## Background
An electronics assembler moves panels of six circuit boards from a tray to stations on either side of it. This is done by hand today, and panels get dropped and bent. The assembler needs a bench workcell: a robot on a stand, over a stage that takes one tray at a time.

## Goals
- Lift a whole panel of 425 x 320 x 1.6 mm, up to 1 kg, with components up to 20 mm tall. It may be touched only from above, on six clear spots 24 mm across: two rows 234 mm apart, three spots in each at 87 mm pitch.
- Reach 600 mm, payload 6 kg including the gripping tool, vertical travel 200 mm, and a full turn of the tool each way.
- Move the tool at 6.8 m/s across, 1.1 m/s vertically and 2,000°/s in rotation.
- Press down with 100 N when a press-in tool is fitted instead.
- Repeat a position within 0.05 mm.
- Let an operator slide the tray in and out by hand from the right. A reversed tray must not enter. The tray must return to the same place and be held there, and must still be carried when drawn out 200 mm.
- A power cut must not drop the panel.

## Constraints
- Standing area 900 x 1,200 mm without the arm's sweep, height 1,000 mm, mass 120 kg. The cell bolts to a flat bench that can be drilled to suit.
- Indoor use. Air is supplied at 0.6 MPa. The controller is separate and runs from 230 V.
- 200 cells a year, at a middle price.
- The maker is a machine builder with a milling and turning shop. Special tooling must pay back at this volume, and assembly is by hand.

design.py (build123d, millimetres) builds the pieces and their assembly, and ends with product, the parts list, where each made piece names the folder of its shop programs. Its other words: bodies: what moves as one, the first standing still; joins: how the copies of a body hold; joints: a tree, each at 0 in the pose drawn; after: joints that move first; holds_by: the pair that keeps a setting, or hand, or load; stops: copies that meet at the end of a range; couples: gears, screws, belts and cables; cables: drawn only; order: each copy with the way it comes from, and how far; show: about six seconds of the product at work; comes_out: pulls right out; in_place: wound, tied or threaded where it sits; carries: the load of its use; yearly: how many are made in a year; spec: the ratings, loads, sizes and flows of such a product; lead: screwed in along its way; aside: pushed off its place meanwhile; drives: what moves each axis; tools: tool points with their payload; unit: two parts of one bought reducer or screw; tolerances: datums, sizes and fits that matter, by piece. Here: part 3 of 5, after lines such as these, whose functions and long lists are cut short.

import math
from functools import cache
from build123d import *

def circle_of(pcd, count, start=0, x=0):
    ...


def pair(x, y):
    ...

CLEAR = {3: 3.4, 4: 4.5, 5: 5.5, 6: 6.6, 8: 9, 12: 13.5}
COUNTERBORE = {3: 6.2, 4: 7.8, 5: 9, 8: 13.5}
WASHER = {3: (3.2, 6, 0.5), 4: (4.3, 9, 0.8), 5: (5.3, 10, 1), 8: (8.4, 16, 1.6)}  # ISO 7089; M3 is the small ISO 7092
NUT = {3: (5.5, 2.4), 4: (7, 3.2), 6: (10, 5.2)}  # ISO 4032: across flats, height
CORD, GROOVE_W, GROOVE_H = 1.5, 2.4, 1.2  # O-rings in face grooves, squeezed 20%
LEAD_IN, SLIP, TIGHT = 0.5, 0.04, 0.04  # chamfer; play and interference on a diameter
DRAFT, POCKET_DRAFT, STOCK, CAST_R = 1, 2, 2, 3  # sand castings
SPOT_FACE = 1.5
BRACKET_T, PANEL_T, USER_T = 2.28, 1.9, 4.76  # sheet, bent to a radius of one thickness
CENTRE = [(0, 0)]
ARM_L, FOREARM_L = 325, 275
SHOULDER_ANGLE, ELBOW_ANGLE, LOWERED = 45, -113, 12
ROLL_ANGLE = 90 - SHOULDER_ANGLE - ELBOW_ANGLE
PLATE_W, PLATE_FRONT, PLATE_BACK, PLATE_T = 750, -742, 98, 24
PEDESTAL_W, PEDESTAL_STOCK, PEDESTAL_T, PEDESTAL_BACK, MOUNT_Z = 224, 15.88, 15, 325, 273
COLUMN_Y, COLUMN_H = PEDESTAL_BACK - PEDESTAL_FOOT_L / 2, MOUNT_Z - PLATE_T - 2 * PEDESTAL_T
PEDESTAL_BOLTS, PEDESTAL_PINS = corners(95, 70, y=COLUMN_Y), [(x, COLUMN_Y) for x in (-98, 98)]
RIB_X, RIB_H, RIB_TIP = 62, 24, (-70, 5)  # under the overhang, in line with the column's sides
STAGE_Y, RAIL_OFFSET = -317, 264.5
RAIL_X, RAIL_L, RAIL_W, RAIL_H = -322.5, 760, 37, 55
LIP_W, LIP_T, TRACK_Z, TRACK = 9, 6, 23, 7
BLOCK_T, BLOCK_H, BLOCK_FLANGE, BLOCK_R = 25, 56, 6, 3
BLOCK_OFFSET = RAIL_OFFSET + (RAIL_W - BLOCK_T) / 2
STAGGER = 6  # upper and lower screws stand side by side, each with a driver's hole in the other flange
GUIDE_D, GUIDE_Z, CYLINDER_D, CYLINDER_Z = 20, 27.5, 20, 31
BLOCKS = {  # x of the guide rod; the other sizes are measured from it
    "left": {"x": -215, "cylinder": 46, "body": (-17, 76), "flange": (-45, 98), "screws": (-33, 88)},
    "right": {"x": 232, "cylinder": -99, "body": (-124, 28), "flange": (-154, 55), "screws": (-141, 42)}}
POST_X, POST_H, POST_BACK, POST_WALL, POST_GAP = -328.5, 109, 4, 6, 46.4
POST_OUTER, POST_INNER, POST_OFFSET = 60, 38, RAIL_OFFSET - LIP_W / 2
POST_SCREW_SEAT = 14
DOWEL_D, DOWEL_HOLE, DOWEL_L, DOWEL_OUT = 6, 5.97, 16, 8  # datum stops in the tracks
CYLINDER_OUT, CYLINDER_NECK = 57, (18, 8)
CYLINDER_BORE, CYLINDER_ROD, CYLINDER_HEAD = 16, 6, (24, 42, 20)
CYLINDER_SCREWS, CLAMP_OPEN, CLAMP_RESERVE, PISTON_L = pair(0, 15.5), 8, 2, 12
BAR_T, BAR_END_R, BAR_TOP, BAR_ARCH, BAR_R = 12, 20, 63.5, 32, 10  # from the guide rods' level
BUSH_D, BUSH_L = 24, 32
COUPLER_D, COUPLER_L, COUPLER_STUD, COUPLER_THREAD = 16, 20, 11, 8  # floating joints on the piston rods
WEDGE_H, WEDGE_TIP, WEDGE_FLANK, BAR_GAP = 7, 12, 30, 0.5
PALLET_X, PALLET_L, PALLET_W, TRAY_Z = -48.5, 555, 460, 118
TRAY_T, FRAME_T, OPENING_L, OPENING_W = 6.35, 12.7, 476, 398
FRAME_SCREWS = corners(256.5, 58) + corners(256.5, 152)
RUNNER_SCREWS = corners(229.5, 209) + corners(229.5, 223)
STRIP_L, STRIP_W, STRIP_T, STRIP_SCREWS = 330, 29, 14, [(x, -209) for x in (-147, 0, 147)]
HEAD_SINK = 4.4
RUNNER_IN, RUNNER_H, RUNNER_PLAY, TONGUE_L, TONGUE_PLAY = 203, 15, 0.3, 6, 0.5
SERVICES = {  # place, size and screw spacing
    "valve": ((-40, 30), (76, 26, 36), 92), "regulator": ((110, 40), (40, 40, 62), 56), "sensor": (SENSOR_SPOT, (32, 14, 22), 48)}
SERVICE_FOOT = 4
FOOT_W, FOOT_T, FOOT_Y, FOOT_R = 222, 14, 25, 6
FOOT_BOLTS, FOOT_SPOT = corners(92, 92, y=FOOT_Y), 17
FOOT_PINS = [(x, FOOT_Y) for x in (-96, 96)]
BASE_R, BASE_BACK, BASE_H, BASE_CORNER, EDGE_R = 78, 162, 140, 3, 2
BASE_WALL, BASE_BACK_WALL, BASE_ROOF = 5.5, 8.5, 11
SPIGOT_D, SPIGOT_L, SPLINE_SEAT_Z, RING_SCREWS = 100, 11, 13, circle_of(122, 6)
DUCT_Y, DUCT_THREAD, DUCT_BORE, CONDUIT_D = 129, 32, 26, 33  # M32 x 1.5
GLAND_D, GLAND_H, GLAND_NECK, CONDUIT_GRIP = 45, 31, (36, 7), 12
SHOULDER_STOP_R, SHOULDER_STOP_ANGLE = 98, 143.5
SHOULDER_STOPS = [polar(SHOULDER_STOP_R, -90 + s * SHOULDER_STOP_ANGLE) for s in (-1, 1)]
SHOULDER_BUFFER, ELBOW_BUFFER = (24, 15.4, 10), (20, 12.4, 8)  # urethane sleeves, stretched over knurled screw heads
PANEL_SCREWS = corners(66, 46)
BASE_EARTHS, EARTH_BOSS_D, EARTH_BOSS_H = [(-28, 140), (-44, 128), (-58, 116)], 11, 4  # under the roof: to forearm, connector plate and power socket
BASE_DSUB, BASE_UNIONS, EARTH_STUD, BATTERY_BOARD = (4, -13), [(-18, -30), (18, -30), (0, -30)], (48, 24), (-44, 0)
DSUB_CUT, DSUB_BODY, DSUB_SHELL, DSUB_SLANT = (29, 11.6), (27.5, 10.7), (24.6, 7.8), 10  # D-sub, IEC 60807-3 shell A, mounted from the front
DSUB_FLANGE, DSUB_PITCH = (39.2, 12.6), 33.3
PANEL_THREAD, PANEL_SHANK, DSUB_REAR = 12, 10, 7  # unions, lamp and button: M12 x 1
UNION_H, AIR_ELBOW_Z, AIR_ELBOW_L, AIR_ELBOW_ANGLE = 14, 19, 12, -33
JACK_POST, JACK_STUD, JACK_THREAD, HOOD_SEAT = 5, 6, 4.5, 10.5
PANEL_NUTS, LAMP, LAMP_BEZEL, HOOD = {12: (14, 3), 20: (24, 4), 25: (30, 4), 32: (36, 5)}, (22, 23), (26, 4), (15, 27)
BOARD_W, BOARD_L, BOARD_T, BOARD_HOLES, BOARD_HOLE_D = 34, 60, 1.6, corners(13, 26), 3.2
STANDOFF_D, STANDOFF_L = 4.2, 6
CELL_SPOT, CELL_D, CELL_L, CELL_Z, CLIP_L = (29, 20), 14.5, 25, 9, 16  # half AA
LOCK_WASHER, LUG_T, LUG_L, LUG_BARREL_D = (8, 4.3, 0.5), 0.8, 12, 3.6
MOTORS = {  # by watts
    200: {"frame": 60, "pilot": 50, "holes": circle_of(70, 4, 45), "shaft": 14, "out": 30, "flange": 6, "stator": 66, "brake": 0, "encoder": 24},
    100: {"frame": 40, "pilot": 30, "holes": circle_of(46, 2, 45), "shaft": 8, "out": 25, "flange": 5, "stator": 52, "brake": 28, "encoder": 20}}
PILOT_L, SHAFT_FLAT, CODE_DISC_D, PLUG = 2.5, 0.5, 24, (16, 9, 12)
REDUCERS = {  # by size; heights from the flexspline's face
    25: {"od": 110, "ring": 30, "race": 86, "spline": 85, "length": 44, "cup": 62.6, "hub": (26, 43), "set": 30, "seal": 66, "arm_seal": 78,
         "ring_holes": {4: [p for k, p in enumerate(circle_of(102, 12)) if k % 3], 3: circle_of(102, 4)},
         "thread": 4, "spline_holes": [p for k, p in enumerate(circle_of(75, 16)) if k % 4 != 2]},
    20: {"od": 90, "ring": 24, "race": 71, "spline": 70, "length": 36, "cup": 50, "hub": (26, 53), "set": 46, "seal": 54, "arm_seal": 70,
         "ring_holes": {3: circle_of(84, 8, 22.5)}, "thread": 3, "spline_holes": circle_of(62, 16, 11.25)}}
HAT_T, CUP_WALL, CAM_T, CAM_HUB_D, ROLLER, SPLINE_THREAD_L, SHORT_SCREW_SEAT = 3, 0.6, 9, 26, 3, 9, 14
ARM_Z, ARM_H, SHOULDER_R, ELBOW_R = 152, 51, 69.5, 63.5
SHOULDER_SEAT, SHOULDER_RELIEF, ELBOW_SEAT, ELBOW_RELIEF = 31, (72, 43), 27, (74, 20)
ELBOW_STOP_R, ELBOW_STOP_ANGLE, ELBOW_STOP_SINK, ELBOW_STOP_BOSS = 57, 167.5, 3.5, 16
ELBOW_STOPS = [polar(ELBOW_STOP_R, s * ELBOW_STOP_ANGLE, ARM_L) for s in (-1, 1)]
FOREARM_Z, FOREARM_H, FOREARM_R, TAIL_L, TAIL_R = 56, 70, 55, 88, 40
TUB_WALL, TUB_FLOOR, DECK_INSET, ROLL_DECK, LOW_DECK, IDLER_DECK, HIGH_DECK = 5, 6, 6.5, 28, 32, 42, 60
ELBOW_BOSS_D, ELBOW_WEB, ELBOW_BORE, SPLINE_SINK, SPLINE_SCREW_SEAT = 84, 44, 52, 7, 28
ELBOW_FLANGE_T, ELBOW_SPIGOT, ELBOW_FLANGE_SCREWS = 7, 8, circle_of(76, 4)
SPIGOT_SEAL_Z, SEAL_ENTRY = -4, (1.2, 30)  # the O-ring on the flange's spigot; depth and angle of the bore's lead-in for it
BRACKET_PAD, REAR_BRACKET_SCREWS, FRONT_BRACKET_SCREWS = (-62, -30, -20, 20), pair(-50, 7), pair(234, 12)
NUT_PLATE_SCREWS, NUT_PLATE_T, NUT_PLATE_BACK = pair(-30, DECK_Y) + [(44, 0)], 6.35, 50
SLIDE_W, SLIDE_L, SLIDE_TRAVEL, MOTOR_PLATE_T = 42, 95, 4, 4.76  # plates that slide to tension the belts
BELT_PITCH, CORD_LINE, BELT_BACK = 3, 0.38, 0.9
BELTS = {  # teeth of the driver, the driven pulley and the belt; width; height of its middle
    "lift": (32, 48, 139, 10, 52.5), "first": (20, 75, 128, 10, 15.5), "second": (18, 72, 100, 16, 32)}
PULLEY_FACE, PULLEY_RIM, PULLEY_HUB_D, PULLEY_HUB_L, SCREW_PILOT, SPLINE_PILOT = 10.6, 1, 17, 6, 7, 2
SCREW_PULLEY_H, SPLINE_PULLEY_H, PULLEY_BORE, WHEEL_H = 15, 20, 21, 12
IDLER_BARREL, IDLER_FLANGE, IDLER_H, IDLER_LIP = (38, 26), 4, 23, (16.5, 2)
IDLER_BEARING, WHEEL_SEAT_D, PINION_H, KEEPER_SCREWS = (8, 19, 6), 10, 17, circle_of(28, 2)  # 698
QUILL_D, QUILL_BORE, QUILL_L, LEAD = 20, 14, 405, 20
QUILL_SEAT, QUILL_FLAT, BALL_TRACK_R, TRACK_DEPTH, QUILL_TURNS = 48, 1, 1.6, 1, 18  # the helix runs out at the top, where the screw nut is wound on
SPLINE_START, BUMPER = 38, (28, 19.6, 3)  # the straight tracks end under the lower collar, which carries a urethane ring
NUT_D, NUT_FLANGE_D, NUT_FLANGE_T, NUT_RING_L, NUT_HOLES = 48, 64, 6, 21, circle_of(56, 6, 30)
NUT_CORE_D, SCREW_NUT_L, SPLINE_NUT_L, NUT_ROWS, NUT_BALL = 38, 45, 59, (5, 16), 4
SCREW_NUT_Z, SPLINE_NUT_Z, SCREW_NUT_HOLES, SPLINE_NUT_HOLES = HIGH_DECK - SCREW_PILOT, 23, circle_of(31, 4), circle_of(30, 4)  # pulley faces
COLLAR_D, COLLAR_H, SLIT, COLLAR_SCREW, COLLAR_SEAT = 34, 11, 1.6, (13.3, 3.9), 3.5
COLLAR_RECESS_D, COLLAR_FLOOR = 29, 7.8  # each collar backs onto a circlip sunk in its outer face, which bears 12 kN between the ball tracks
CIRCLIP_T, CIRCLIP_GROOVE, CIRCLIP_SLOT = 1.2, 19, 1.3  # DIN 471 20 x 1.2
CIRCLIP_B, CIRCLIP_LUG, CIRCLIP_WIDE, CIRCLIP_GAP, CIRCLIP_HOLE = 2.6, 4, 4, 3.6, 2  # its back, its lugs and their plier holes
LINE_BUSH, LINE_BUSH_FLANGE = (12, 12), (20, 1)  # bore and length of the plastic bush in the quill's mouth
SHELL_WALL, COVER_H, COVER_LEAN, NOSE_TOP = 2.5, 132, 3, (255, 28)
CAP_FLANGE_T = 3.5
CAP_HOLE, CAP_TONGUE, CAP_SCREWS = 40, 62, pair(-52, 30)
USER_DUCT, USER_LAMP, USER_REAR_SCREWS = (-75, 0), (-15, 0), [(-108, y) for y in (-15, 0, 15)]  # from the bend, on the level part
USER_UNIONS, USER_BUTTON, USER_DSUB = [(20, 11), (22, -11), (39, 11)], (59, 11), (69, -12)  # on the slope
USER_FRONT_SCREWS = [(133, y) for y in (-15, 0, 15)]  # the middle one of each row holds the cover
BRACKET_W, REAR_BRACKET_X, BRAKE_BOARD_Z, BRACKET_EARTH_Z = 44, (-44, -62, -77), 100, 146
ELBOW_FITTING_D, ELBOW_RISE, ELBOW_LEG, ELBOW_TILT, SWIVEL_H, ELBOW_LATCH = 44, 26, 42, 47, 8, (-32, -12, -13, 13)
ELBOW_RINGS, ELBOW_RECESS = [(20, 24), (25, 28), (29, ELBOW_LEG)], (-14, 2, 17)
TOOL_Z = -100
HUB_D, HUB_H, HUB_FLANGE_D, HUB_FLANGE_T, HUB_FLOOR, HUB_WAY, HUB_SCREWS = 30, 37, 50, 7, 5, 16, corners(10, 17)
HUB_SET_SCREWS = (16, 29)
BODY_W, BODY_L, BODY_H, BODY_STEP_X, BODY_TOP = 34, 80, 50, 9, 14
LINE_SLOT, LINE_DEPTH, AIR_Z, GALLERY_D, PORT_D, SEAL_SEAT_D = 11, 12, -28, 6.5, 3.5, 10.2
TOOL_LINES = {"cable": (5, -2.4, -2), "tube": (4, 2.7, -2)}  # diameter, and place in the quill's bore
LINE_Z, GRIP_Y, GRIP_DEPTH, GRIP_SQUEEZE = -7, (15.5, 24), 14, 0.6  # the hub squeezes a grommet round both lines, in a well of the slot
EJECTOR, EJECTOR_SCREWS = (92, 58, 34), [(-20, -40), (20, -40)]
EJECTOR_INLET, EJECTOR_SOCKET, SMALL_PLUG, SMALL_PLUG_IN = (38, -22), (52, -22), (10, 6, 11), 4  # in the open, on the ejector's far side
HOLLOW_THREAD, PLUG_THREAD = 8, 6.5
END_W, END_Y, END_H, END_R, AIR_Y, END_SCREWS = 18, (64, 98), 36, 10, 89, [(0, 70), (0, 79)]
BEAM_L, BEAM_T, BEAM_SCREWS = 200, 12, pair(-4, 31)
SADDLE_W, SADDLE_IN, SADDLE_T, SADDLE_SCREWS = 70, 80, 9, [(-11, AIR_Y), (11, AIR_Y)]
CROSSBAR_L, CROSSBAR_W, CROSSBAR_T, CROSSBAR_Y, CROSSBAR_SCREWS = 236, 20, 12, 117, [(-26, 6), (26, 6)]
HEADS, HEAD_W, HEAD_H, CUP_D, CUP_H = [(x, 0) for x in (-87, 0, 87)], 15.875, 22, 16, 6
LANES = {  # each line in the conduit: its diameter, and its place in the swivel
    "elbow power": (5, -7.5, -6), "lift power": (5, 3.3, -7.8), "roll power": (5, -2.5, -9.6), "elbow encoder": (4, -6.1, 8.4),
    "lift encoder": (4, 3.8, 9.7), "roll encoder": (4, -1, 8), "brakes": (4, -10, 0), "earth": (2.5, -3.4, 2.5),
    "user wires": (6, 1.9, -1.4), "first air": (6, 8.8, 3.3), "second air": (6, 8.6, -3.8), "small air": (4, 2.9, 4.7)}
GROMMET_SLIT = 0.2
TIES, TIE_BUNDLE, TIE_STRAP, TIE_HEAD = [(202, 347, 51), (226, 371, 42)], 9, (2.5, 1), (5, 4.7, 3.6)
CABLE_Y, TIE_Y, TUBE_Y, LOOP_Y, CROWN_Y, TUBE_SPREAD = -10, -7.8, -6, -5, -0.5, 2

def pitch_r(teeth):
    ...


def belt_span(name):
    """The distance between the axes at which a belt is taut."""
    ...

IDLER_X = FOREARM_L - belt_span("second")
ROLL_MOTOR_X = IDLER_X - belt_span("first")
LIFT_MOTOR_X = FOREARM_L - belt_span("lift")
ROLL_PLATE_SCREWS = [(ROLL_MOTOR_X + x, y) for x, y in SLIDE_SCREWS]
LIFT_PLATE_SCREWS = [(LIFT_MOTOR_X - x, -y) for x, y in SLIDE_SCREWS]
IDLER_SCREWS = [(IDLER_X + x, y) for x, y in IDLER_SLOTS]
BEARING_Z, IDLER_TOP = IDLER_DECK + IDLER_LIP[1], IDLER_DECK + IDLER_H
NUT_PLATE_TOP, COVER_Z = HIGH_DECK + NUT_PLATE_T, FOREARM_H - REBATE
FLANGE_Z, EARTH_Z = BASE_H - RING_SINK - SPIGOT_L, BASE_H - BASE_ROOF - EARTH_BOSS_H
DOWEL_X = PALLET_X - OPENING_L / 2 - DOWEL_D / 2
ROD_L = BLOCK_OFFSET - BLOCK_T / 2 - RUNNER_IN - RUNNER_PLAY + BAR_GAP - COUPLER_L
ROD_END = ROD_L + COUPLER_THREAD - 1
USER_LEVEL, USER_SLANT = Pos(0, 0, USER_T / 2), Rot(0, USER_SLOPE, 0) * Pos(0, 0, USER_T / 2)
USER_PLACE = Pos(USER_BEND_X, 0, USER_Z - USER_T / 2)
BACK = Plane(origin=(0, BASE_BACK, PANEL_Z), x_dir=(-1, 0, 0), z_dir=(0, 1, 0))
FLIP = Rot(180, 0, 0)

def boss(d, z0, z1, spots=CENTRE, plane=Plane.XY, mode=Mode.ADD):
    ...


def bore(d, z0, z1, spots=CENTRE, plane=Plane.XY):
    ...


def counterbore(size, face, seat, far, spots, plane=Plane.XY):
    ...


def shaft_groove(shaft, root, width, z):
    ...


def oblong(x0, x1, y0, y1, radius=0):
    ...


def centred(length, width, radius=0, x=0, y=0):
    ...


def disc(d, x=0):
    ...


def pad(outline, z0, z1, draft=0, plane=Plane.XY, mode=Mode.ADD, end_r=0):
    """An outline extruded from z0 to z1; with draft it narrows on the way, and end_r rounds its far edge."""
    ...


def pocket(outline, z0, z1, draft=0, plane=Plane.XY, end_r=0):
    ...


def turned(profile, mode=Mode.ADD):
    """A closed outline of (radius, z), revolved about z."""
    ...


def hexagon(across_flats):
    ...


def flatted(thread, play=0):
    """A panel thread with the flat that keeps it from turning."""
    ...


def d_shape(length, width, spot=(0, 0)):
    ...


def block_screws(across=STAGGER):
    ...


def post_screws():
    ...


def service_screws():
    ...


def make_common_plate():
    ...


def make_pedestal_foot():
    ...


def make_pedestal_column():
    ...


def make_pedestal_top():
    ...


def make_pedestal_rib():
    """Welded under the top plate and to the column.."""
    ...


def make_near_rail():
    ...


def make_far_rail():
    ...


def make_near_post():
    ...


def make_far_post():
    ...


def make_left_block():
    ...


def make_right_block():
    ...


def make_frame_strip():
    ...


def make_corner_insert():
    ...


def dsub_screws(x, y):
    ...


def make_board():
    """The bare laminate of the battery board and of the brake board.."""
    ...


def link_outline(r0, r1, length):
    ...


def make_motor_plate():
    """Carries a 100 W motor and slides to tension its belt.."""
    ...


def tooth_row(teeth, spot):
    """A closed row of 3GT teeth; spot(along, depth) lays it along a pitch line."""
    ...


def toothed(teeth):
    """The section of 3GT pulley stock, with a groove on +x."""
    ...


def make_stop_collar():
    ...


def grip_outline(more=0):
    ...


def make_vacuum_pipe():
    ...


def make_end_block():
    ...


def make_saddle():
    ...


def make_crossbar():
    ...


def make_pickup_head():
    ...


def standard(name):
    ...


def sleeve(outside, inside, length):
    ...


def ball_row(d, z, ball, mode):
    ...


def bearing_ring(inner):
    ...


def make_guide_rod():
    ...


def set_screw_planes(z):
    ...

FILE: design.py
def wave_generator(size):
    gear = REDUCERS[size]
    with BuildPart() as cam:
        boss(gear["cup"] - 2 * CUP_WALL - SLIP, gear["length"] - 1 - CAM_T, gear["length"] - 1)
        boss(CAM_HUB_D, *gear["hub"])
        bore(MOTORS[200]["shaft"], *gear["hub"])
        for plane in set_screw_planes(gear["set"]):
            bore(4, 0, CAM_HUB_D / 2, plane=plane)
    return cam.part


# ---- Belts and motor pulleys.
def pulley_sizes(name):
    """The middle of a motor pulley's teeth and of its hub, from the motor's face."""
    deck, side = {"lift": (HIGH_DECK, -1), "first": (ROLL_DECK, 1)}[name]
    middle = BELTS[name][4] - deck - MOTOR_PLATE_T
    return middle, middle + side * ((PULLEY_FACE + PULLEY_HUB_L) / 2 + PULLEY_RIM)


def motor_pulley(name):
    teeth, (middle, hub) = BELTS[name][0], pulley_sizes(name)
    with BuildPart() as pulley:
        pad(toothed(teeth), middle - PULLEY_FACE / 2, middle + PULLEY_FACE / 2)
        for side in (-1, 1):
            boss(2 * pitch_r(teeth) + 3, middle + side * PULLEY_FACE / 2, middle + side * (PULLEY_FACE / 2 + PULLEY_RIM))
        boss(PULLEY_HUB_D, hub - PULLEY_HUB_L / 2, hub + PULLEY_HUB_L / 2)
        bore(MOTORS[100]["shaft"], -2 * MOTORS[100]["out"], 0)
        for plane in set_screw_planes(hub):
            bore(4, 0, PULLEY_HUB_D / 2, plane=plane)
    return pulley.part


def belt_lay(name):
    """Pitch radii, slant and length of the straight runs, and how far the first tooth is from the small pulley."""
    r1, r2 = pitch_r(BELTS[name][0]), pitch_r(BELTS[name][1])
    slant = math.asin((r1 - r2) / belt_span(name))
    run = belt_span(name) * math.cos(slant)
    return r1, r2, slant, run, (run + r2 * (math.pi / 2 - slant - math.radians(ROLL_ANGLE if name == "second" else 0))) % BELT_PITCH


def belt_edge(name):
    return BELTS[name][4] - BELTS[name][3] / 2


def driver_angle(name):
    r1, _, slant, _, first = belt_lay(name)
    return math.degrees(math.pi / 2 - slant - first / r1)


def belt(name):
    (r1, r2, slant, run, first), span = belt_lay(name), belt_span(name)
    teeth, width = BELTS[name][2:4]
    top, wrap = math.pi / 2 - slant, r2 * (math.pi - 2 * slant)

    def point(s, h):
        if s < run:
            x, radius, angle, along = 0, r1, top + max(-s, 0) / r1, max(s, 0)
        elif s < 2 * run + wrap:
            x, radius, angle, along = span, r2, top - min(s - run, wrap) / r2, max(s - run - wrap, 0)
        else:
            x, radius, angle, along = 0, r1, -top - (s - 2 * run - wrap) / r1, 0
        return x + (radius + h) * math.cos(angle) + along * math.sin(angle), (radius + h) * math.sin(angle) - along * math.cos(angle)

    with BuildPart() as loop:
        with BuildSketch():
            add(link_outline(r1 + BELT_BACK, r2 + BELT_BACK, span))
            add(tooth_row(teeth, lambda along, depth: point(first + (teeth - 1) * BELT_PITCH - along, -depth)), mode=Mode.SUBTRACT)
        extrude(amount=width)
    return loop.part


# ---- Ball screw spline
def make_quill():
    radius = (QUILL_D - SLIP / 2) / 2
    track = radius + BALL_TRACK_R - TRACK_DEPTH
    with BuildPart() as one_turn:
        with BuildLine():
            Helix(LEAD, LEAD, track)
        with BuildSketch(Plane.XZ):
            with Locations((track, 0)):
                Circle(BALL_TRACK_R)
        sweep(is_frenet=True)
    with BuildPart() as quill:
        boss(2 * radius, 0, QUILL_L)
        chamfer(quill.edges().filter_by(GeomType.CIRCLE), LEAD_IN)
        for turn in range(QUILL_TURNS):
            add(Pos(0, 0, QUILL_SEAT + turn * LEAD) * Rot(0, 0, 20) * one_turn.part, mode=Mode.SUBTRACT)
        bore(2 * BALL_TRACK_R, SPLINE_START, QUILL_L, circle_of(2 * track - 0.6, 3, 60))
        bore(QUILL_BORE, 0, QUILL_L)
        edge = COLLAR_H - COLLAR_FLOOR - CIRCLIP_T
        for z in (HUB_H - HUB_FLOOR + edge, QUILL_L - edge - CIRCLIP_SLOT):
            shaft_groove(QUILL_D, CIRCLIP_GROOVE, CIRCLIP_SLOT, z)
        pocket(oblong(-radius, radius, QUILL_D / 2 - QUILL_FLAT, QUILL_D), 4, HUB_H - HUB_FLOOR - 2)
    return quill.part


def make_circlip_ring():
    inner = CIRCLIP_GROOVE / 2  # it sits on the groove's floor
    across = CIRCLIP_GAP / 2 + CIRCLIP_WIDE / 2  # from the middle to a plier hole
    with BuildPart() as ring:
        with BuildSketch() as flat:
            with Locations((0, 0.2 * CIRCLIP_B)):
                Circle(inner + 0.8 * CIRCLIP_B)  # off centre: the ring thins towards its lugs
            with Locations((-across, -0.6 * inner), (across, -0.6 * inner)):
                Rectangle(CIRCLIP_WIDE, inner + CIRCLIP_LUG, align=(Align.CENTER, Align.MAX))
            Circle(inner + CIRCLIP_LUG, mode=Mode.INTERSECT)
            Circle(inner, mode=Mode.SUBTRACT)
            Rectangle(CIRCLIP_GAP, inner + 2 * CIRCLIP_LUG, align=(Align.CENTER, Align.MAX), mode=Mode.SUBTRACT)
            fillet(flat.vertices(), 0.15 * CIRCLIP_B)
            down = math.sqrt((inner + CIRCLIP_LUG - CIRCLIP_HOLE) ** 2 - across**2)
            with Locations((-across, -down), (across, -down)):
                Circle(CIRCLIP_HOLE / 2, mode=Mode.SUBTRACT)  # for the pliers
        extrude(amount=CIRCLIP_T)
    return ring.part


def nut_ring(spigot):
    """The flanged outer ring of a nut's support bearing."""
    with BuildPart() as ring:
        boss(NUT_D - SLIP / 2, -spigot, NUT_RING_L - spigot)
        boss(NUT_FLANGE_D, 0, NUT_FLANGE_T)
        bore(NUT_CORE_D + SLIP, -spigot, NUT_RING_L)
        bore(CLEAR[4], 0, NUT_FLANGE_T, NUT_HOLES)
        for z in NUT_ROWS:
            ball_row(NUT_CORE_D, z - spigot, NUT_BALL + SLIP, Mode.SUBTRACT)
    return ring.part


def nut_core(length, ring_from, holes, splined):
    """The turning part of a nut."""
    with BuildPart() as core:
        boss(NUT_CORE_D - SLIP / 2, -length, 0)
        bore(QUILL_D + SLIP, -length, 0)
        bore(4, -SPLINE_THREAD_L, 0, holes)
        for z in NUT_ROWS:
            ball_row(NUT_CORE_D, -ring_from - z, NUT_BALL, Mode.ADD)
        if splined:
            boss(2 * BALL_TRACK_R - SLIP, -length, 0, circle_of(QUILL_D + 2 * (BALL_TRACK_R - TRACK_DEPTH) - 0.6, 3, 60))
    return core.part


# ---- Fittings and connectors; the panel's outer face is on z = 0
@cache
def panel_nut(thread):
    with BuildPart() as nut:
        pad(hexagon(PANEL_NUTS[thread][0]), 0, PANEL_NUTS[thread][1])
        bore(thread, 0, PANEL_NUTS[thread][1])
    return nut.part


@cache
def air_union(tube):
    with BuildPart() as union:
        pad(hexagon(14), 0, 4)
        boss(PANEL_THREAD, -PANEL_SHANK, 11)
        boss(tube + 5, 11, UNION_H)
        bore(tube + 0.1, -PANEL_SHANK, UNION_H)
    return union.part


def make_lamp():
    with BuildPart() as lamp:
        pad(disc(LAMP_BEZEL[0]), 0, LAMP_BEZEL[1], end_r=1)
        pad(disc(LAMP[0]), 0, LAMP[1] / 2)
        pad(disc(LAMP[0] - 2), LAMP[1] / 2, LAMP[1], end_r=6)
        boss(PANEL_THREAD, -PANEL_SHANK, 0)
    return lamp.part


def make_button():
    with BuildPart() as button:
        boss(14, 0, 8)
        pad(disc(9), 8, 11, end_r=1)
        boss(PANEL_THREAD, -PANEL_SHANK, 0)
    return button.part


def round_socket(size, female):
    with BuildPart() as socket:
        boss(size + 7, 0, 2)
        boss(size + 3, 2, 16)
        pad(flatted(size), -PANEL_SHANK, 0)
        bore(size, 4, 16)
        pad(centred(2, 3, y=size / 2 - 1), 4, 16)  # key
        if female:
            boss(size - 6, 4, 15)
    return socket.part


def make_dsub():
    with BuildPart() as socket:
        pad(centred(*DSUB_FLANGE, 1), 0, 1)
        pad(d_shape(*DSUB_SHELL), 1, 7)
        pad(d_shape(*DSUB_BODY), -DSUB_REAR, 0)
        bore(BOARD_HOLE_D, 0, 1, dsub_screws(0, 0))
    return socket.part


def make_tool_plug():
    with BuildPart() as hood:
        pad(centred(DSUB_FLANGE[0] + 3, HOOD[0], EDGE_R), 1, HOOD[1] / 2 - 2)
        pad(centred(DSUB_FLANGE[0] - 5, HOOD[0], EDGE_R), HOOD[1] / 2 - 2, HOOD[1], end_r=1.5)
        pocket(d_shape(*(side + SLIP for side in DSUB_SHELL)), 1, 7)
        bore(COUNTERBORE[3], 1, 1 + JACK_POST, dsub_screws(0, 0))
        counterbore(3, HOOD[1], HOOD_SEAT, 1, dsub_screws(0, 0))
    return hood.part


def make_jack_post():
    with BuildPart() as post:
        pad(hexagon(JACK_POST), 0, JACK_POST)
        boss(3, -JACK_STUD, 0)
        bore(3, JACK_POST - JACK_THREAD, JACK_POST)
    return post.part


def make_backup_cell():
    with BuildPart() as cell:
        boss(CELL_D, -CELL_L / 2, CELL_L / 2, [(0, CELL_Z)], Plane.XZ)
    return cell.part


def make_cell_clip():
    with BuildPart() as clip:
        pad(centred(CELL_D + 3, CLIP_L), 0, CELL_Z - CELL_D / 2)
        boss(CELL_D + 2.4, -CLIP_L / 2, CLIP_L / 2, [(0, CELL_Z)], Plane.XZ)
        bore(CELL_D - TIGHT, -CLIP_L, CLIP_L, [(0, CELL_Z)], Plane.XZ)
        pocket(centred(CELL_D - 2, 2 * CLIP_L), CELL_Z, CELL_Z + CELL_D)
    return clip.part


def make_earth_lug():
    with BuildPart() as lug:
        boss(LOCK_WASHER[0], 0, LUG_T)
        pad(oblong(0, LUG_L, -LUG_BARREL_D / 2, LUG_BARREL_D / 2), 0, LUG_T)
        boss(LUG_BARREL_D, LUG_L / 2, LUG_L, [(0, LUG_BARREL_D / 2 + 0.2)], Plane.YZ)
        bore(LOCK_WASHER[1], 0, LUG_T)
    return lug.part


def make_air_elbow():
    with BuildPart() as elbow:
        boss(4.12, UNION_H - 10, UNION_H)
        pad(disc(9), UNION_H, AIR_ELBOW_Z + 5, end_r=EDGE_R)
        boss(8.5, 0, AIR_ELBOW_L, [(0, AIR_ELBOW_Z)], Plane.YZ)
        bore(2.5, 0, AIR_ELBOW_Z + 1)
        bore(4.1, 0.5, AIR_ELBOW_L, [(0, AIR_ELBOW_Z)], Plane.YZ)
    return elbow.part


def make_strain_relief():
    """Grips each line of the harness in a conduit fitting."""
    with BuildPart() as insert:
        boss(DUCT_BORE + 1, 0, PANEL_SHANK)
        for name, (d, *lane) in LANES.items():
            bore(d, 0, PANEL_SHANK, [lane])
            if "air" not in name:
                _, x, y = LANES["earth" if name == "user wires" else name]
                pocket(Pos(*lane) * Rot(0, 0, math.degrees(math.atan2(y, x))) * oblong(0, DUCT_BORE, -GROMMET_SLIT / 2, GROMMET_SLIT / 2), 0, PANEL_SHANK)
    return insert.part

def make_line_bush():
    """Guards the tool's lines at the quill's mouth, and lets the roll's twist spread down the bore.."""
    (way, length), (flange, flange_t) = LINE_BUSH, LINE_BUSH_FLANGE
    with BuildPart() as bush:
        boss(QUILL_BORE + 2 * TIGHT, flange_t - length, 0)
        chamfer(bush.edges().group_by(Axis.Z)[0], LEAD_IN)
        boss(flange, 0, flange_t)
        bore(way, flange_t - length, flange_t)
        fillet(bush.edges().group_by(Axis.Z)[-1].sort_by(SortBy.RADIUS)[0], flange_t)
    return bush.part


def make_line_grip():
    """Takes the pull and twist of the tool's lines off plug and port."""
    with BuildPart() as grip:
        pad(grip_outline(GROMMET_SLIT), -GRIP_DEPTH, GRIP_SQUEEZE)
        for d, x, _ in TOOL_LINES.values():
            bore(d, -BODY_L, 0, [(x, LINE_Z)], Plane.XZ)
            pocket(centred(GROMMET_SLIT, BODY_L, x=x), LINE_Z, GRIP_SQUEEZE)
    return grip.part


def make_cable_tie():
    """Closed round a bundle that runs along x.."""
    radius, (width, strap), (head_l, head_w, head_h) = TIE_BUNDLE / 2, TIE_STRAP, TIE_HEAD
    with BuildPart() as tie:
        boss(TIE_BUNDLE + 2 * strap, -width / 2, width / 2, plane=Plane.YZ)
        pad(centred(head_w, head_l, strap), radius + strap / 2, radius + head_h, plane=Plane.XZ)
        bore(TIE_BUNDLE, -width / 2, width / 2, plane=Plane.YZ)
    return tie.part


def make_conduit_gland():
    with BuildPart() as gland:
        pad(hexagon(GLAND_NECK[0]), 0, GLAND_NECK[1])
        pad(disc(GLAND_D), GLAND_NECK[1], GLAND_H, end_r=3)
        boss(DUCT_THREAD, -BASE_ROOF, 0)
        bore(DUCT_BORE, -BASE_ROOF, GLAND_H)
        bore(CONDUIT_D + 0.4, GLAND_H - CONDUIT_GRIP, GLAND_H)
    return gland.part


def make_swivel_socket():
    with BuildPart() as socket:
        boss(ELBOW_FITTING_D + 2, 0, SWIVEL_H)
        boss(DUCT_THREAD, -PANEL_SHANK, 2 * SWIVEL_H)
        ball_row(DUCT_THREAD, 1.5 * SWIVEL_H, 3, Mode.ADD)
        bore(DUCT_BORE, -PANEL_SHANK, 2 * SWIVEL_H)
    return socket.part


def make_swivel_elbow():
    leg = Plane(Pos(0, 0, ELBOW_RISE) * Rot(0, ELBOW_TILT, 0))
    with BuildPart() as elbow:
        boss(ELBOW_FITTING_D - 1, SWIVEL_H + 0.1, ELBOW_RISE)
        with Locations((0, 0, ELBOW_RISE)):
            Sphere(ELBOW_FITTING_D / 2 - 0.2, arc_size1=-45)
        boss(ELBOW_FITTING_D - 2, 0, ELBOW_LEG, plane=leg)
        for ring in ELBOW_RINGS:
            boss(ELBOW_FITTING_D + 4, *ring, plane=leg)
        pad(oblong(*ELBOW_LATCH, CAST_R), -10, 16, plane=leg)
        for side in (-1, 1):
            pocket(oblong(*ELBOW_RECESS[:2], side * ELBOW_RECESS[2], side * ELBOW_FITTING_D), -4, 14, plane=leg)
        bore(DUCT_BORE + 4, 0, ELBOW_RISE + 6)
        bore(DUCT_BORE + 5, -6, ELBOW_LEG, plane=leg)
        bore(CONDUIT_D + 0.4, ELBOW_LEG - CONDUIT_GRIP, ELBOW_LEG, plane=leg)
        bore(DUCT_THREAD + 0.2, 0, 2 * SWIVEL_H + 0.1)
        ball_row(DUCT_THREAD, 1.5 * SWIVEL_H, 3.2, Mode.SUBTRACT)
    return elbow.part


# ---- Pneumatics
def make_ejector():
    length, width, height = EJECTOR
    top = -BODY_TOP - 0.3
    with BuildPart() as box:
        pad(oblong(BODY_STEP_X, BODY_STEP_X + length, -width / 2, width / 2), top - height, top)
        chamfer(box.edges(), 1)
        boss(9, -width / 2 - 3, -width / 2, [EJECTOR_INLET], Plane.XZ)  # push-in port for 4 mm tube
        bore(4.1, -width / 2 - 3, 10 - width / 2, [EJECTOR_INLET], Plane.XZ)
        pocket(Pos(*EJECTOR_SOCKET) * small_plug_outline(), -width / 2, SMALL_PLUG_IN - width / 2, plane=Plane.XZ)
        bore(4, BODY_STEP_X, BODY_STEP_X + 10, EJECTOR_SCREWS, Plane.YZ)
        bore(PORT_D, BODY_STEP_X, BODY_STEP_X + 10, [(0, AIR_Z)], Plane.YZ)
    return box.part


def small_plug_outline(more=0):
    with BuildSketch() as outline:
        Rectangle(SMALL_PLUG[0] + more, SMALL_PLUG[1] + more)
        chamfer(outline.vertices().group_by(Axis.Y)[0], 1.5)  # key
    return outline.sketch


def make_ejector_plug():
    """Small enough to pass down the quill.."""
    with BuildPart() as housing:
        pad(small_plug_outline(2 * TIGHT), SMALL_PLUG_IN - SMALL_PLUG[2], SMALL_PLUG_IN)
    return housing.part


def hollow_screw(grip):
    with BuildPart() as screw:
        pad(hexagon(11), 0, 9)
        boss(5, -grip - HOLLOW_THREAD, 0)
        bore(2.5, -grip - HOLLOW_THREAD, -2)
        bore(2, -5, 5, [(0, CROSSBAR_T / 2 - grip)], Plane.YZ)
    return screw.part


def make_suction_cup():
    with BuildPart() as cup:
        turned([(1.25, 5), (2.5, 5), (2.5, 0), (CUP_D / 2 - 2, 0), (CUP_D / 2 - 2, -2), (CUP_D / 2, -CUP_H), (CUP_D / 2 - 0.8, -CUP_H), (1.25, -CUP_H / 2)])
    return cup.part


def make_cylinder_body():
    with BuildPart() as body:
        boss(CYLINDER_D - 0.1, -BLOCK_T - CYLINDER_OUT, 0)
        chamfer(body.edges().group_by(Axis.Z)[0], LEAD_IN)
        (neck, neck_l), rim = CYLINDER_NECK, CYLINDER_D / 2
        turned([(rim, -BLOCK_T), (neck / 2, -BLOCK_T - 1), (neck / 2, 1 - BLOCK_T - neck_l), (rim, -BLOCK_T - neck_l)], Mode.SUBTRACT)  # rolled seam
        pad(centred(*CYLINDER_HEAD[:2], CAST_R), 0, CYLINDER_HEAD[2])
        bore(CYLINDER_BORE, -CLAMP_OPEN - PISTON_L - CLAMP_RESERVE, 0)
        bore(CYLINDER_ROD + SLIP, 0, CYLINDER_HEAD[2])
        bore(CLEAR[4], 0, CYLINDER_HEAD[2], CYLINDER_SCREWS)
    return body.part


def make_cylinder_rod():
    with BuildPart() as rod:
        boss(CYLINDER_BORE - SLIP, -CLAMP_OPEN - PISTON_L, -CLAMP_OPEN)
        boss(CYLINDER_ROD, -CLAMP_OPEN, ROD_END)
    return rod.part


def make_floating_joint():
    with BuildPart() as joint:
        boss(COUPLER_D, COUPLER_THREAD, COUPLER_L)
        pad(hexagon(NUT[CYLINDER_ROD][0]), 0, COUPLER_THREAD)
        boss(CYLINDER_ROD, COUPLER_L, COUPLER_L + COUPLER_STUD)
        bore(CYLINDER_ROD, 0, COUPLER_THREAD)
    return joint.part


def service_unit(name):
    _, (length, width, height), spacing = SERVICES[name]
    with BuildPart() as unit:
        pad(centred(spacing + 10, width, CAST_R), 0, SERVICE_FOOT)
        pad(centred(length, width, CAST_R), SERVICE_FOOT, height, end_r=EDGE_R)
        bore(CLEAR[4], 0, SERVICE_FOOT, circle_of(spacing, 2))
    return unit.part


# ---- Where things stand
def at(frame, spots, z=0, turn=Location()):
    return [frame * Pos(x, y, z) * turn for x, y in spots]


def radial(frame, z, radius):
    return [frame * plane.location * Pos(0, 0, radius) for plane in set_screw_planes(z)]


DECK, ALONG_Y, HALF_TURN = Pos(0, 0, PLATE_T), Rot(-90, 0, 0), Rot(0, 0, 180)
BOTH_WAYS = (Location(), HALF_TURN)
PALLET = Pos(PALLET_X, STAGE_Y - RUNNER_PLAY, TRAY_Z)
FRAME_TOP = PALLET * Pos(0, 0, TRAY_T + FRAME_T)
CYLINDERS = [DECK * Pos(b["x"] + b["cylinder"], STAGE_Y - BLOCK_OFFSET + BLOCK_T / 2, CYLINDER_Z) * ALONG_Y for b in BLOCKS.values()]
CLAMP = DECK * Pos(0, STAGE_Y - RUNNER_PLAY - RUNNER_IN + BAR_GAP + BAR_T, GUIDE_Z) * Rot(90, 0, 0)
BLOCK_SPOTS = {name: [(b["x"], STAGE_Y + side * BLOCK_OFFSET) for side in (-1, 1)] for name, b in BLOCKS.items()}

ROBOT = Pos(0, 0, MOUNT_Z)
ARM = ROBOT * Pos(0, 0, ARM_Z) * Rot(0, 0, SHOULDER_ANGLE - 90)
FOREARM = ARM * Pos(ARM_L, 0, FOREARM_Z) * Rot(0, 0, ELBOW_ANGLE)
NOSE = FOREARM * Pos(FOREARM_L, 0, 0)
TOOL = NOSE * Pos(0, 0, TOOL_Z) * Rot(0, 0, ROLL_ANGLE)
QUILL_TOP = TOOL * Pos(0, 0, HUB_FLOOR + QUILL_L)
COLLARS = [TOOL * Pos(0, 0, HUB_H + COLLAR_H) * Rot(0, 0, 60) * FLIP, QUILL_TOP * Pos(0, 0, -COLLAR_H) * Rot(0, 0, 60)]
TIE_PLACES = [FOREARM * Pos(x, TIE_Y, z) * Rot(0, -slope, 0) for x, z, slope in TIES]
EJECTOR_SIDE = TOOL * Plane.XZ.offset(-EJECTOR[1] / 2).location
SADDLES = [TOOL * way * Pos(0, 0, -BODY_H - BEAM_T - SADDLE_T) for way in BOTH_WAYS]
CROSSBARS = [saddle * Pos(0, CROSSBAR_Y, -CROSSBAR_T) for saddle in SADDLES]

SHOULDER_HAT = ARM * Pos(0, 0, SHOULDER_SEAT) * FLIP
SHOULDER_GEAR = ROBOT * Pos(0, 0, ARM_Z + SHOULDER_SEAT) * Rot(0, 0, -90) * FLIP
SHOULDER_MOTOR = SHOULDER_GEAR * Pos(0, 0, ARM_Z + SHOULDER_SEAT - FLANGE_Z)
ELBOW_HAT = ARM * Pos(ARM_L, 0, ELBOW_SEAT)
ELBOW_GEAR = FOREARM * Pos(0, 0, ELBOW_SEAT - FOREARM_Z)
ELBOW_MOTOR = FOREARM * Pos(0, 0, LOW_DECK + ELBOW_FLANGE_T)
LIFT_MOTOR = FOREARM * Pos(LIFT_MOTOR_X, 0, HIGH_DECK + MOTOR_PLATE_T)
ROLL_MOTOR = FOREARM * Pos(ROLL_MOTOR_X, 0, ROLL_DECK + MOTOR_PLATE_T)
LIFT_ROTOR, ROLL_ROTOR = LIFT_MOTOR * Rot(0, 0, driver_angle("lift")), ROLL_MOTOR * Rot(0, 0, driver_angle("first"))
IDLER = FOREARM * Pos(IDLER_X, 0, 0)
IDLER_BEARINGS = [IDLER * Pos(0, 0, z) for z in (BEARING_Z, IDLER_TOP - IDLER_BEARING[2])]
SCREW_NUT, SPLINE_NUT = NOSE * Pos(0, 0, SCREW_NUT_Z) * FLIP, NOSE * Pos(0, 0, SPLINE_NUT_Z) * Rot(0, 0, ROLL_ANGLE)

PANEL = ROBOT * BACK.location * Pos(0, 0, PANEL_T)
LEVEL, SLANT = FOREARM * USER_PLACE * USER_LEVEL, FOREARM * USER_PLACE * USER_SLANT
CELL = PANEL * Pos(*CELL_SPOT, -PANEL_T) * FLIP
DSUBS = [PANEL * Pos(*BASE_DSUB), SLANT * Pos(*USER_DSUB)]
BOARDS = [PANEL * Pos(*BATTERY_BOARD, -STANDOFF_L) * FLIP,
          FOREARM * Plane.YZ.location * Pos(0, BRAKE_BOARD_Z, REAR_BRACKET_X[1] - BRACKET_T / 2 + STANDOFF_L)]
EARTHS = [PANEL * Pos(*EARTH_STUD, -PANEL_T) * FLIP * Rot(0, 0, 90),
          FOREARM * Plane.YZ.location * Pos(0, BRACKET_EARTH_Z, REAR_BRACKET_X[1] + BRACKET_T / 2) * Rot(0, 0, 45),
          *at(ROBOT, BASE_EARTHS, EARTH_Z, FLIP * Rot(0, 0, 90))]
GLAND, SWIVEL = ROBOT * Pos(0, DUCT_Y, BASE_H), LEVEL * Pos(*USER_DUCT)
DUCT_SPAN = SWIVEL.position - GLAND.position
DUCT_HEADING = math.degrees(math.atan2(DUCT_SPAN.Y, DUCT_SPAN.X))
DUCT = GLAND * Rot(0, 0, DUCT_HEADING)
LANE_TURN = DUCT.inverse() * Pos(-DUCT_SPAN) * SWIVEL
AIR_ELBOW = SLANT * Pos(*USER_UNIONS[2]) * Rot(0, 0, AIR_ELBOW_ANGLE)
SWIVEL_ELBOW = Pos(SWIVEL.position) * Rot(0, 0, DUCT_HEADING + 180)


def with_washers(name, screw, places):
    size = screw.split("x")[0]
    return {f"{name} washer": (f"{'ISO7092' if size == 'M3' else 'ISO7089'} {size}", places),
            f"{name} screw": (f"ISO4762 {screw}", [place * Pos(0, 0, WASHER[int(size[1:])][2]) for place in places])}


STANDARD = {  # name: the standard part, and the place of each copy
    "Pedestal bolt": ("ISO4762 M12x35", at(DECK, PEDESTAL_BOLTS, PEDESTAL_T)),
    "Pedestal dowel": ("ISO2338 8x22", at(DECK, PEDESTAL_PINS, -PEDESTAL_T)),
    "Foot dowel": ("ISO2338 8x22", at(ROBOT, FOOT_PINS, -PEDESTAL_T)),
    "Block screw": ("ISO4762 M5x16", at(DECK, block_screws(), BLOCK_FLANGE)),
    "Rail screw": ("ISO4762 M5x16", at(DECK, block_screws(-STAGGER), BLOCK_H - BLOCK_FLANGE, FLIP)),
    "Guide set screw": ("ISO4026 M5x10", at(DECK, BLOCK_SPOTS["left"] + BLOCK_SPOTS["right"], GUIDE_Z + (GUIDE_D - SLIP) / 2 + 10)),
    "Post screw": ("ISO4762 M3x16", at(Location(), post_screws(), POST_SCREW_SEAT, FLIP)),
    "Datum stop": ("ISO2338 6x24", [DECK * Pos(DOWEL_X, STAGE_Y) * way * Pos(0, RAIL_OFFSET - RAIL_W / 2 - DOWEL_OUT, BLOCK_H + TRACK_Z + TRACK / 2) * ALONG_Y for way in BOTH_WAYS[::-1]]),
    "Cylinder screw": ("ISO4762 M4x30", [p for c in CYLINDERS for p in at(c, CYLINDER_SCREWS, CYLINDER_HEAD[2])]),
    "Rod nut": ("ISO4032 M6", [c * Pos(0, 0, ROD_L - NUT[CYLINDER_ROD][1]) for c in CYLINDERS]),
    "Service screw": ("ISO4762 M4x12", at(DECK, service_screws(), SERVICE_FOOT)),
    "Frame screw": ("ISO4762 M4x20", at(FRAME_TOP, FRAME_SCREWS, -HEAD_SINK)),
    "Frame washer": ("ISO7089 M4", at(PALLET, FRAME_SCREWS, 0, FLIP)),
    "Frame nut": ("ISO4032 M4", at(PALLET, FRAME_SCREWS, -WASHER[4][2], FLIP)),
    "Runner screw": ("ISO4762 M4x25", at(FRAME_TOP, RUNNER_SCREWS, -HEAD_SINK)),
    "Strip screw": ("ISO4762 M4x20", [p for way in BOTH_WAYS for p in at(FRAME_TOP * way, STRIP_SCREWS, STRIP_T - HEAD_SINK)]),
    **with_washers("Foot", "M8x25", at(ROBOT, FOOT_BOLTS, FOOT_T - SPOT_FACE)),
    "Shoulder stop screw": ("ISO4762 M8x12", at(ROBOT, SHOULDER_STOPS, BASE_H)),
    "Shoulder flange screw": ("ISO4762 M5x16", at(ROBOT, RING_SCREWS, BASE_H - BASE_ROOF, FLIP)),
    "Shoulder spline screw": ("ISO4762 M4x20", at(SHOULDER_MOTOR, REDUCERS[25]["spline_holes"])),
    "Shoulder motor screw": ("ISO4762 M4x12", at(SHOULDER_MOTOR, MOTORS[200]["holes"], MOTORS[200]["flange"])),
    "Shoulder set screw": ("ISO4026 M4x6", radial(SHOULDER_GEAR, REDUCERS[25]["set"], MOTORS[200]["shaft"] / 2 - SHAFT_FLAT + 6)),
    "Shoulder long screw": ("ISO4762 M4x40", at(SHOULDER_HAT, REDUCERS[25]["ring_holes"][4], REDUCERS[25]["ring"])),
    "Shoulder short screw": ("ISO4762 M3x20", at(SHOULDER_HAT, REDUCERS[25]["ring_holes"][3], SHORT_SCREW_SEAT)),
    "Shoulder motor O-ring": ("ORING 54x1.5", [SHOULDER_MOTOR * Pos(0, 0, -GROOVE_H / 2)]),
    "Shoulder spline O-ring": ("ORING 66x1.5", [SHOULDER_GEAR * Pos(0, 0, REDUCERS[25]["length"] - GROOVE_H / 2)]),
    "Shoulder arm O-ring": ("ORING 78x1.5", [SHOULDER_HAT * Pos(0, 0, -GROOVE_H / 2)]),
    "Elbow arm O-ring": ("ORING 70x1.5", [ELBOW_HAT * Pos(0, 0, -GROOVE_H / 2)]),
    "Elbow spline O-ring": ("ORING 54x1.5", [ELBOW_GEAR * Pos(0, 0, REDUCERS[20]["length"] - GROOVE_H / 2)]),
    "Elbow flange O-ring": ("ORING 49x1.5", [FOREARM * Pos(0, 0, LOW_DECK + SPIGOT_SEAL_Z)]),
    "Elbow motor O-ring": ("ORING 54x1.5", [ELBOW_MOTOR * Pos(0, 0, -GROOVE_H / 2)]),
    **with_washers("Elbow ring", "M3x32", at(ELBOW_HAT, REDUCERS[20]["ring_holes"][3], REDUCERS[20]["ring"])),
    "Elbow spline screw": ("ISO4762 M3x28", at(FOREARM, REDUCERS[20]["spline_holes"], SPLINE_SCREW_SEAT)),
    **with_washers("Elbow flange", "M3x12", at(ELBOW_MOTOR, ELBOW_FLANGE_SCREWS)),
    "Elbow motor screw": ("ISO4762 M4x12", at(ELBOW_MOTOR, MOTORS[200]["holes"], MOTORS[200]["flange"])),
    "Elbow set screw": ("ISO4026 M4x6", radial(ELBOW_GEAR, REDUCERS[20]["set"], MOTORS[200]["shaft"] / 2 - SHAFT_FLAT + 6)),
    "Elbow stop screw": ("ISO4762 M8x12", [FOREARM * Pos(ELBOW_STOP_R, 0, ELBOW_STOP_SINK) * FLIP]),
    "Elbow buffer screw": ("ISO4762 M8x16", at(ARM, ELBOW_STOPS, ARM_H - ELBOW_STOP_SINK)),
    "Shoulder buffer screw": ("ISO4762 M10x20", [ARM * Pos(SHOULDER_STOP_R, 0) * FLIP]),
    "Lift motor screw": ("ISO4762 M4x10", at(LIFT_MOTOR, MOTORS[100]["holes"], MOTORS[100]["flange"])),
    "Roll motor screw": ("ISO4762 M4x10", at(ROLL_MOTOR, MOTORS[100]["holes"], MOTORS[100]["flange"])),
    "Lift set screw": ("ISO4026 M4x5", radial(LIFT_ROTOR, pulley_sizes("lift")[1], MOTORS[100]["shaft"] / 2 - SHAFT_FLAT + 5)),
    "Roll set screw": ("ISO4026 M4x5", radial(ROLL_ROTOR, pulley_sizes("first")[1], MOTORS[100]["shaft"] / 2 - SHAFT_FLAT + 5)),
    **with_washers("Lift plate", "M4x16", at(FOREARM, LIFT_PLATE_SCREWS, HIGH_DECK + MOTOR_PLATE_T)),
    **with_washers("Roll plate", "M4x12", at(FOREARM, ROLL_PLATE_SCREWS, ROLL_DECK + MOTOR_PLATE_T)),
    **with_washers("Idler", "M4x12", at(FOREARM, IDLER_SCREWS, IDLER_DECK + IDLER_FLANGE)),
    **with_washers("Idler shaft", "M5x10", at(IDLER, CENTRE, IDLER_TOP)),
    "Keeper screw": ("ISO4762 M3x8", at(IDLER, KEEPER_SCREWS, IDLER_TOP + PANEL_T)),
    "Nut plate screw": ("ISO4762 M4x12", at(NOSE, NUT_PLATE_SCREWS, NUT_PLATE_TOP)),
    "Upper ring screw": ("ISO4762 M4x12", at(NOSE, NUT_HOLES, NUT_PLATE_TOP + NUT_FLANGE_T)),
    "Lower ring screw": ("ISO4762 M4x16", at(NOSE, NUT_HOLES, -NUT_FLANGE_T, FLIP)),
    "Upper pulley screw": ("ISO4762 M4x10", at(SCREW_NUT, SCREW_NUT_HOLES, SCREW_PULLEY_H - SCREW_PILOT - HEAD_SINK)),
    "Lower pulley screw": ("ISO4762 M4x20", at(SPLINE_NUT, SPLINE_NUT_HOLES, SPLINE_PULLEY_H - SPLINE_PILOT - HEAD_SINK)),
    "Collar screw": ("ISO4762 M3x12", [c * Plane.XZ.location * Pos(*COLLAR_SCREW, COLLAR_SEAT) for c in COLLARS]),
    "Cap screw": ("ISO7380 M4x10", at(NOSE, CAP_SCREWS, -CAP_FLANGE_T, FLIP)),
    "Rear bracket screw": ("ISO4762 M4x10", at(FOREARM, REAR_BRACKET_SCREWS, LOW_DECK + BRACKET_T)),
    "Front bracket screw": ("ISO4762 M4x8", at(FOREARM, FRONT_BRACKET_SCREWS, NUT_PLATE_TOP + BRACKET_T)),
    "Rear clinch nut": ("CLINCH M4", at(LEVEL, USER_REAR_SCREWS, -USER_T - BRACKET_T, FLIP)),
    "Front clinch nut": ("CLINCH M4", at(SLANT, USER_FRONT_SCREWS, -USER_T - BRACKET_T, FLIP)),
    "User plate screw": ("ISO4762 M4x10", at(LEVEL, USER_REAR_SCREWS[::2]) + at(SLANT, USER_FRONT_SCREWS[::2])),
    **with_washers("Cover", "M4x8", [frame * Pos(*row[1], SHELL_WALL - USER_T) for frame, row in ((LEVEL, USER_REAR_SCREWS), (SLANT, USER_FRONT_SCREWS))]),
    "Panel screw": ("ISO7380 M4x10", at(PANEL, PANEL_SCREWS)),
    "Earth screw": ("ISO7380 M4x8", [place * Pos(0, 0, -sheet) * FLIP for place, sheet in zip(EARTHS, (PANEL_T, BRACKET_T))]),
    "Earth nut": ("ISO4032 M4", [place * Pos(0, 0, LOCK_WASHER[2] + LUG_T) for place in EARTHS[:2]]),
    "Base earth screw": ("ISO4762 M4x8", [place * Pos(0, 0, LOCK_WASHER[2] + LUG_T) for place in EARTHS[2:]]),
    "Jack post nut": ("ISO4032 M3", at(DSUBS[0], dsub_screws(0, 0), -PANEL_T, FLIP)),
    "Plug screw": ("ISO4762 M3x8", at(DSUBS[1], dsub_screws(0, 0), HOOD_SEAT)),
    "Battery board standoff": ("STANDOFF M3x6", at(BOARDS[0], BOARD_HOLES, -STANDOFF_L)),
    "Brake board standoff": ("STANDOFF M3x6", at(BOARDS[1], BOARD_HOLES, -STANDOFF_L)),
    "Battery board screw": ("ISO4762 M3x6", at(BOARDS[0], BOARD_HOLES, BOARD_T)),
    "Brake board screw": ("ISO4762 M3x6", at(BOARDS[1], BOARD_HOLES, BOARD_T)),
    "Hub set screw": ("ISO4026 M5x6", [TOOL * Pos(0, QUILL_D / 2 - QUILL_FLAT + 6, z) * ALONG_Y for z in HUB_SET_SCREWS]),
    "Hub screw": ("ISO4762 M4x16", at(TOOL, HUB_SCREWS, HUB_FLANGE_T)),
    "Ejector screw": ("ISO4762 M4x30", at(TOOL * Plane.YZ.location, EJECTOR_SCREWS, HEAD_SINK - BODY_W / 2, FLIP)),
    "Beam screw": ("ISO4762 M4x16", at(TOOL, BEAM_SCREWS + END_SCREWS + [(x, -y) for x, y in END_SCREWS], HEAD_SINK - BODY_H - BEAM_T, FLIP)),
    "Saddle screw": ("ISO4762 M4x20", [p for s in SADDLES for p in at(s, SADDLE_SCREWS, 0, FLIP)]),
    "Crossbar screw": ("ISO4762 M3x16", [p for c in CROSSBARS for p in at(c, CROSSBAR_SCREWS, CROSSBAR_T + SADDLE_T)]),
    "Saddle plug": ("ISO4026 M5x5", [s * Pos(0, SADDLE_IN, SADDLE_T / 2) * Rot(90, 0, 0) for s in SADDLES]),
    "Crossbar plug": ("ISO4026 M5x5", [c * Pos(side * CROSSBAR_L / 2, 0, CROSSBAR_T / 2) * Rot(0, side * 90, 0) for c in CROSSBARS for side in (-1, 1)]),
    "Beam O-ring": ("ORING 7x1.5", at(TOOL, pair(0, AIR_Y), -BODY_H - GROOVE_H / 2)),
    "Saddle O-ring": ("ORING 7x1.5", [s * Pos(0, y, SADDLE_T - GROOVE_H / 2) for y in (AIR_Y, CROSSBAR_Y) for s in SADDLES]),
    "Ejector O-ring": ("ORING 7x1.5", at(TOOL * Plane.YZ.location, [(0, AIR_Z)], BODY_STEP_X - GROOVE_H / 2)),
    "Crossbar O-ring": ("ORING 7x1.5", [p for c in CROSSBARS for p in at(c, HEADS, CROSSBAR_T - GROOVE_H / 2)]),
    "Head O-ring": ("ORING 7x1.5", [p for c in CROSSBARS for p in at(c, HEADS, -GROOVE_H / 2)]),
}


def placed(name):
    return [place * standard(STANDARD[name][0]) for place in STANDARD[name][1]]


if __name__ == "__main__":
    left_block, right_block, guide_rod, bush = make_left_block(), make_right_block(), make_guide_rod(), sleeve(BUSH_D + TIGHT, GUIDE_D, BUSH_L)
    cylinder_body, cylinder_rod, strip, rib, insert = make_cylinder_body(), make_cylinder_rod(), make_frame_strip(), make_pedestal_rib(), make_corner_insert()
    board, coupler, dsub, motor_plate, collar = make_board(), make_floating_joint(), make_dsub(), make_motor_plate(), make_stop_collar()
    outer_ring, inner_ring, lock_washer, lug, strain_relief = bearing_ring(False), bearing_ring(True), sleeve(*LOCK_WASHER), make_earth_lug(), make_strain_relief()
    pipe, end_block, saddle, crossbar, head, cup = make_vacuum_pipe(), make_end_block(), make_saddle(), make_crossbar(), make_pickup_head(), make_suction_cup()
    elbow_buffer, circlip, cable_tie, jack_post = sleeve(*ELBOW_BUFFER), make_circlip_ring(), make_cable_tie(), make_jack_post()
    short_screw, long_screw = hollow_screw(CROSSBAR_T), hollow_screw(CROSSBAR_T + SADDLE_T)
    assembly = Compound(children=[
        Location() * make_common_plate(),  # Common plate-1
        DECK * Pos(0, COLUMN_Y) * make_pedestal_foot(),  # Pedestal foot-1
        DECK * Pos(0, COLUMN_Y, PEDESTAL_T) * make_pedestal_column(),  # Pedestal column-1
        ROBOT * Pos(0, 0, -PEDESTAL_T) * make_pedestal_top(),  # Pedestal top-1
        *[ROBOT * Pos(side * RIB_X - PEDESTAL_STOCK / 2, 0, -PEDESTAL_T) * Plane.YZ.location * rib for side in (-1, 1)],  # Pedestal rib
        *[place * left_block for place in at(DECK, BLOCK_SPOTS["left"])],  # Left block
        *[place * right_block for place in at(DECK, BLOCK_SPOTS["right"])],  # Right block
        *[DECK * Pos(b["x"], STAGE_Y, GUIDE_Z) * ALONG_Y * guide_rod for b in BLOCKS.values()],  # Guide rod
        DECK * Pos(RAIL_X, STAGE_Y - RAIL_OFFSET, BLOCK_H) * make_near_rail(),  # Near rail-1

        DECK * Pos(RAIL_X, STAGE_Y + RAIL_OFFSET, BLOCK_H) * make_far_rail(),  # Far rail-1
        DECK * Pos(POST_X, STAGE_Y - POST_OFFSET) * make_near_post(),  # Near post-1
        DECK * Pos(POST_X, STAGE_Y + POST_OFFSET) * make_far_post(),  # Far post-1
        *[place * cylinder_body for place in CYLINDERS],  # Cylinder body
        *[place * cylinder_rod for place in CYLINDERS],  # Cylinder rod
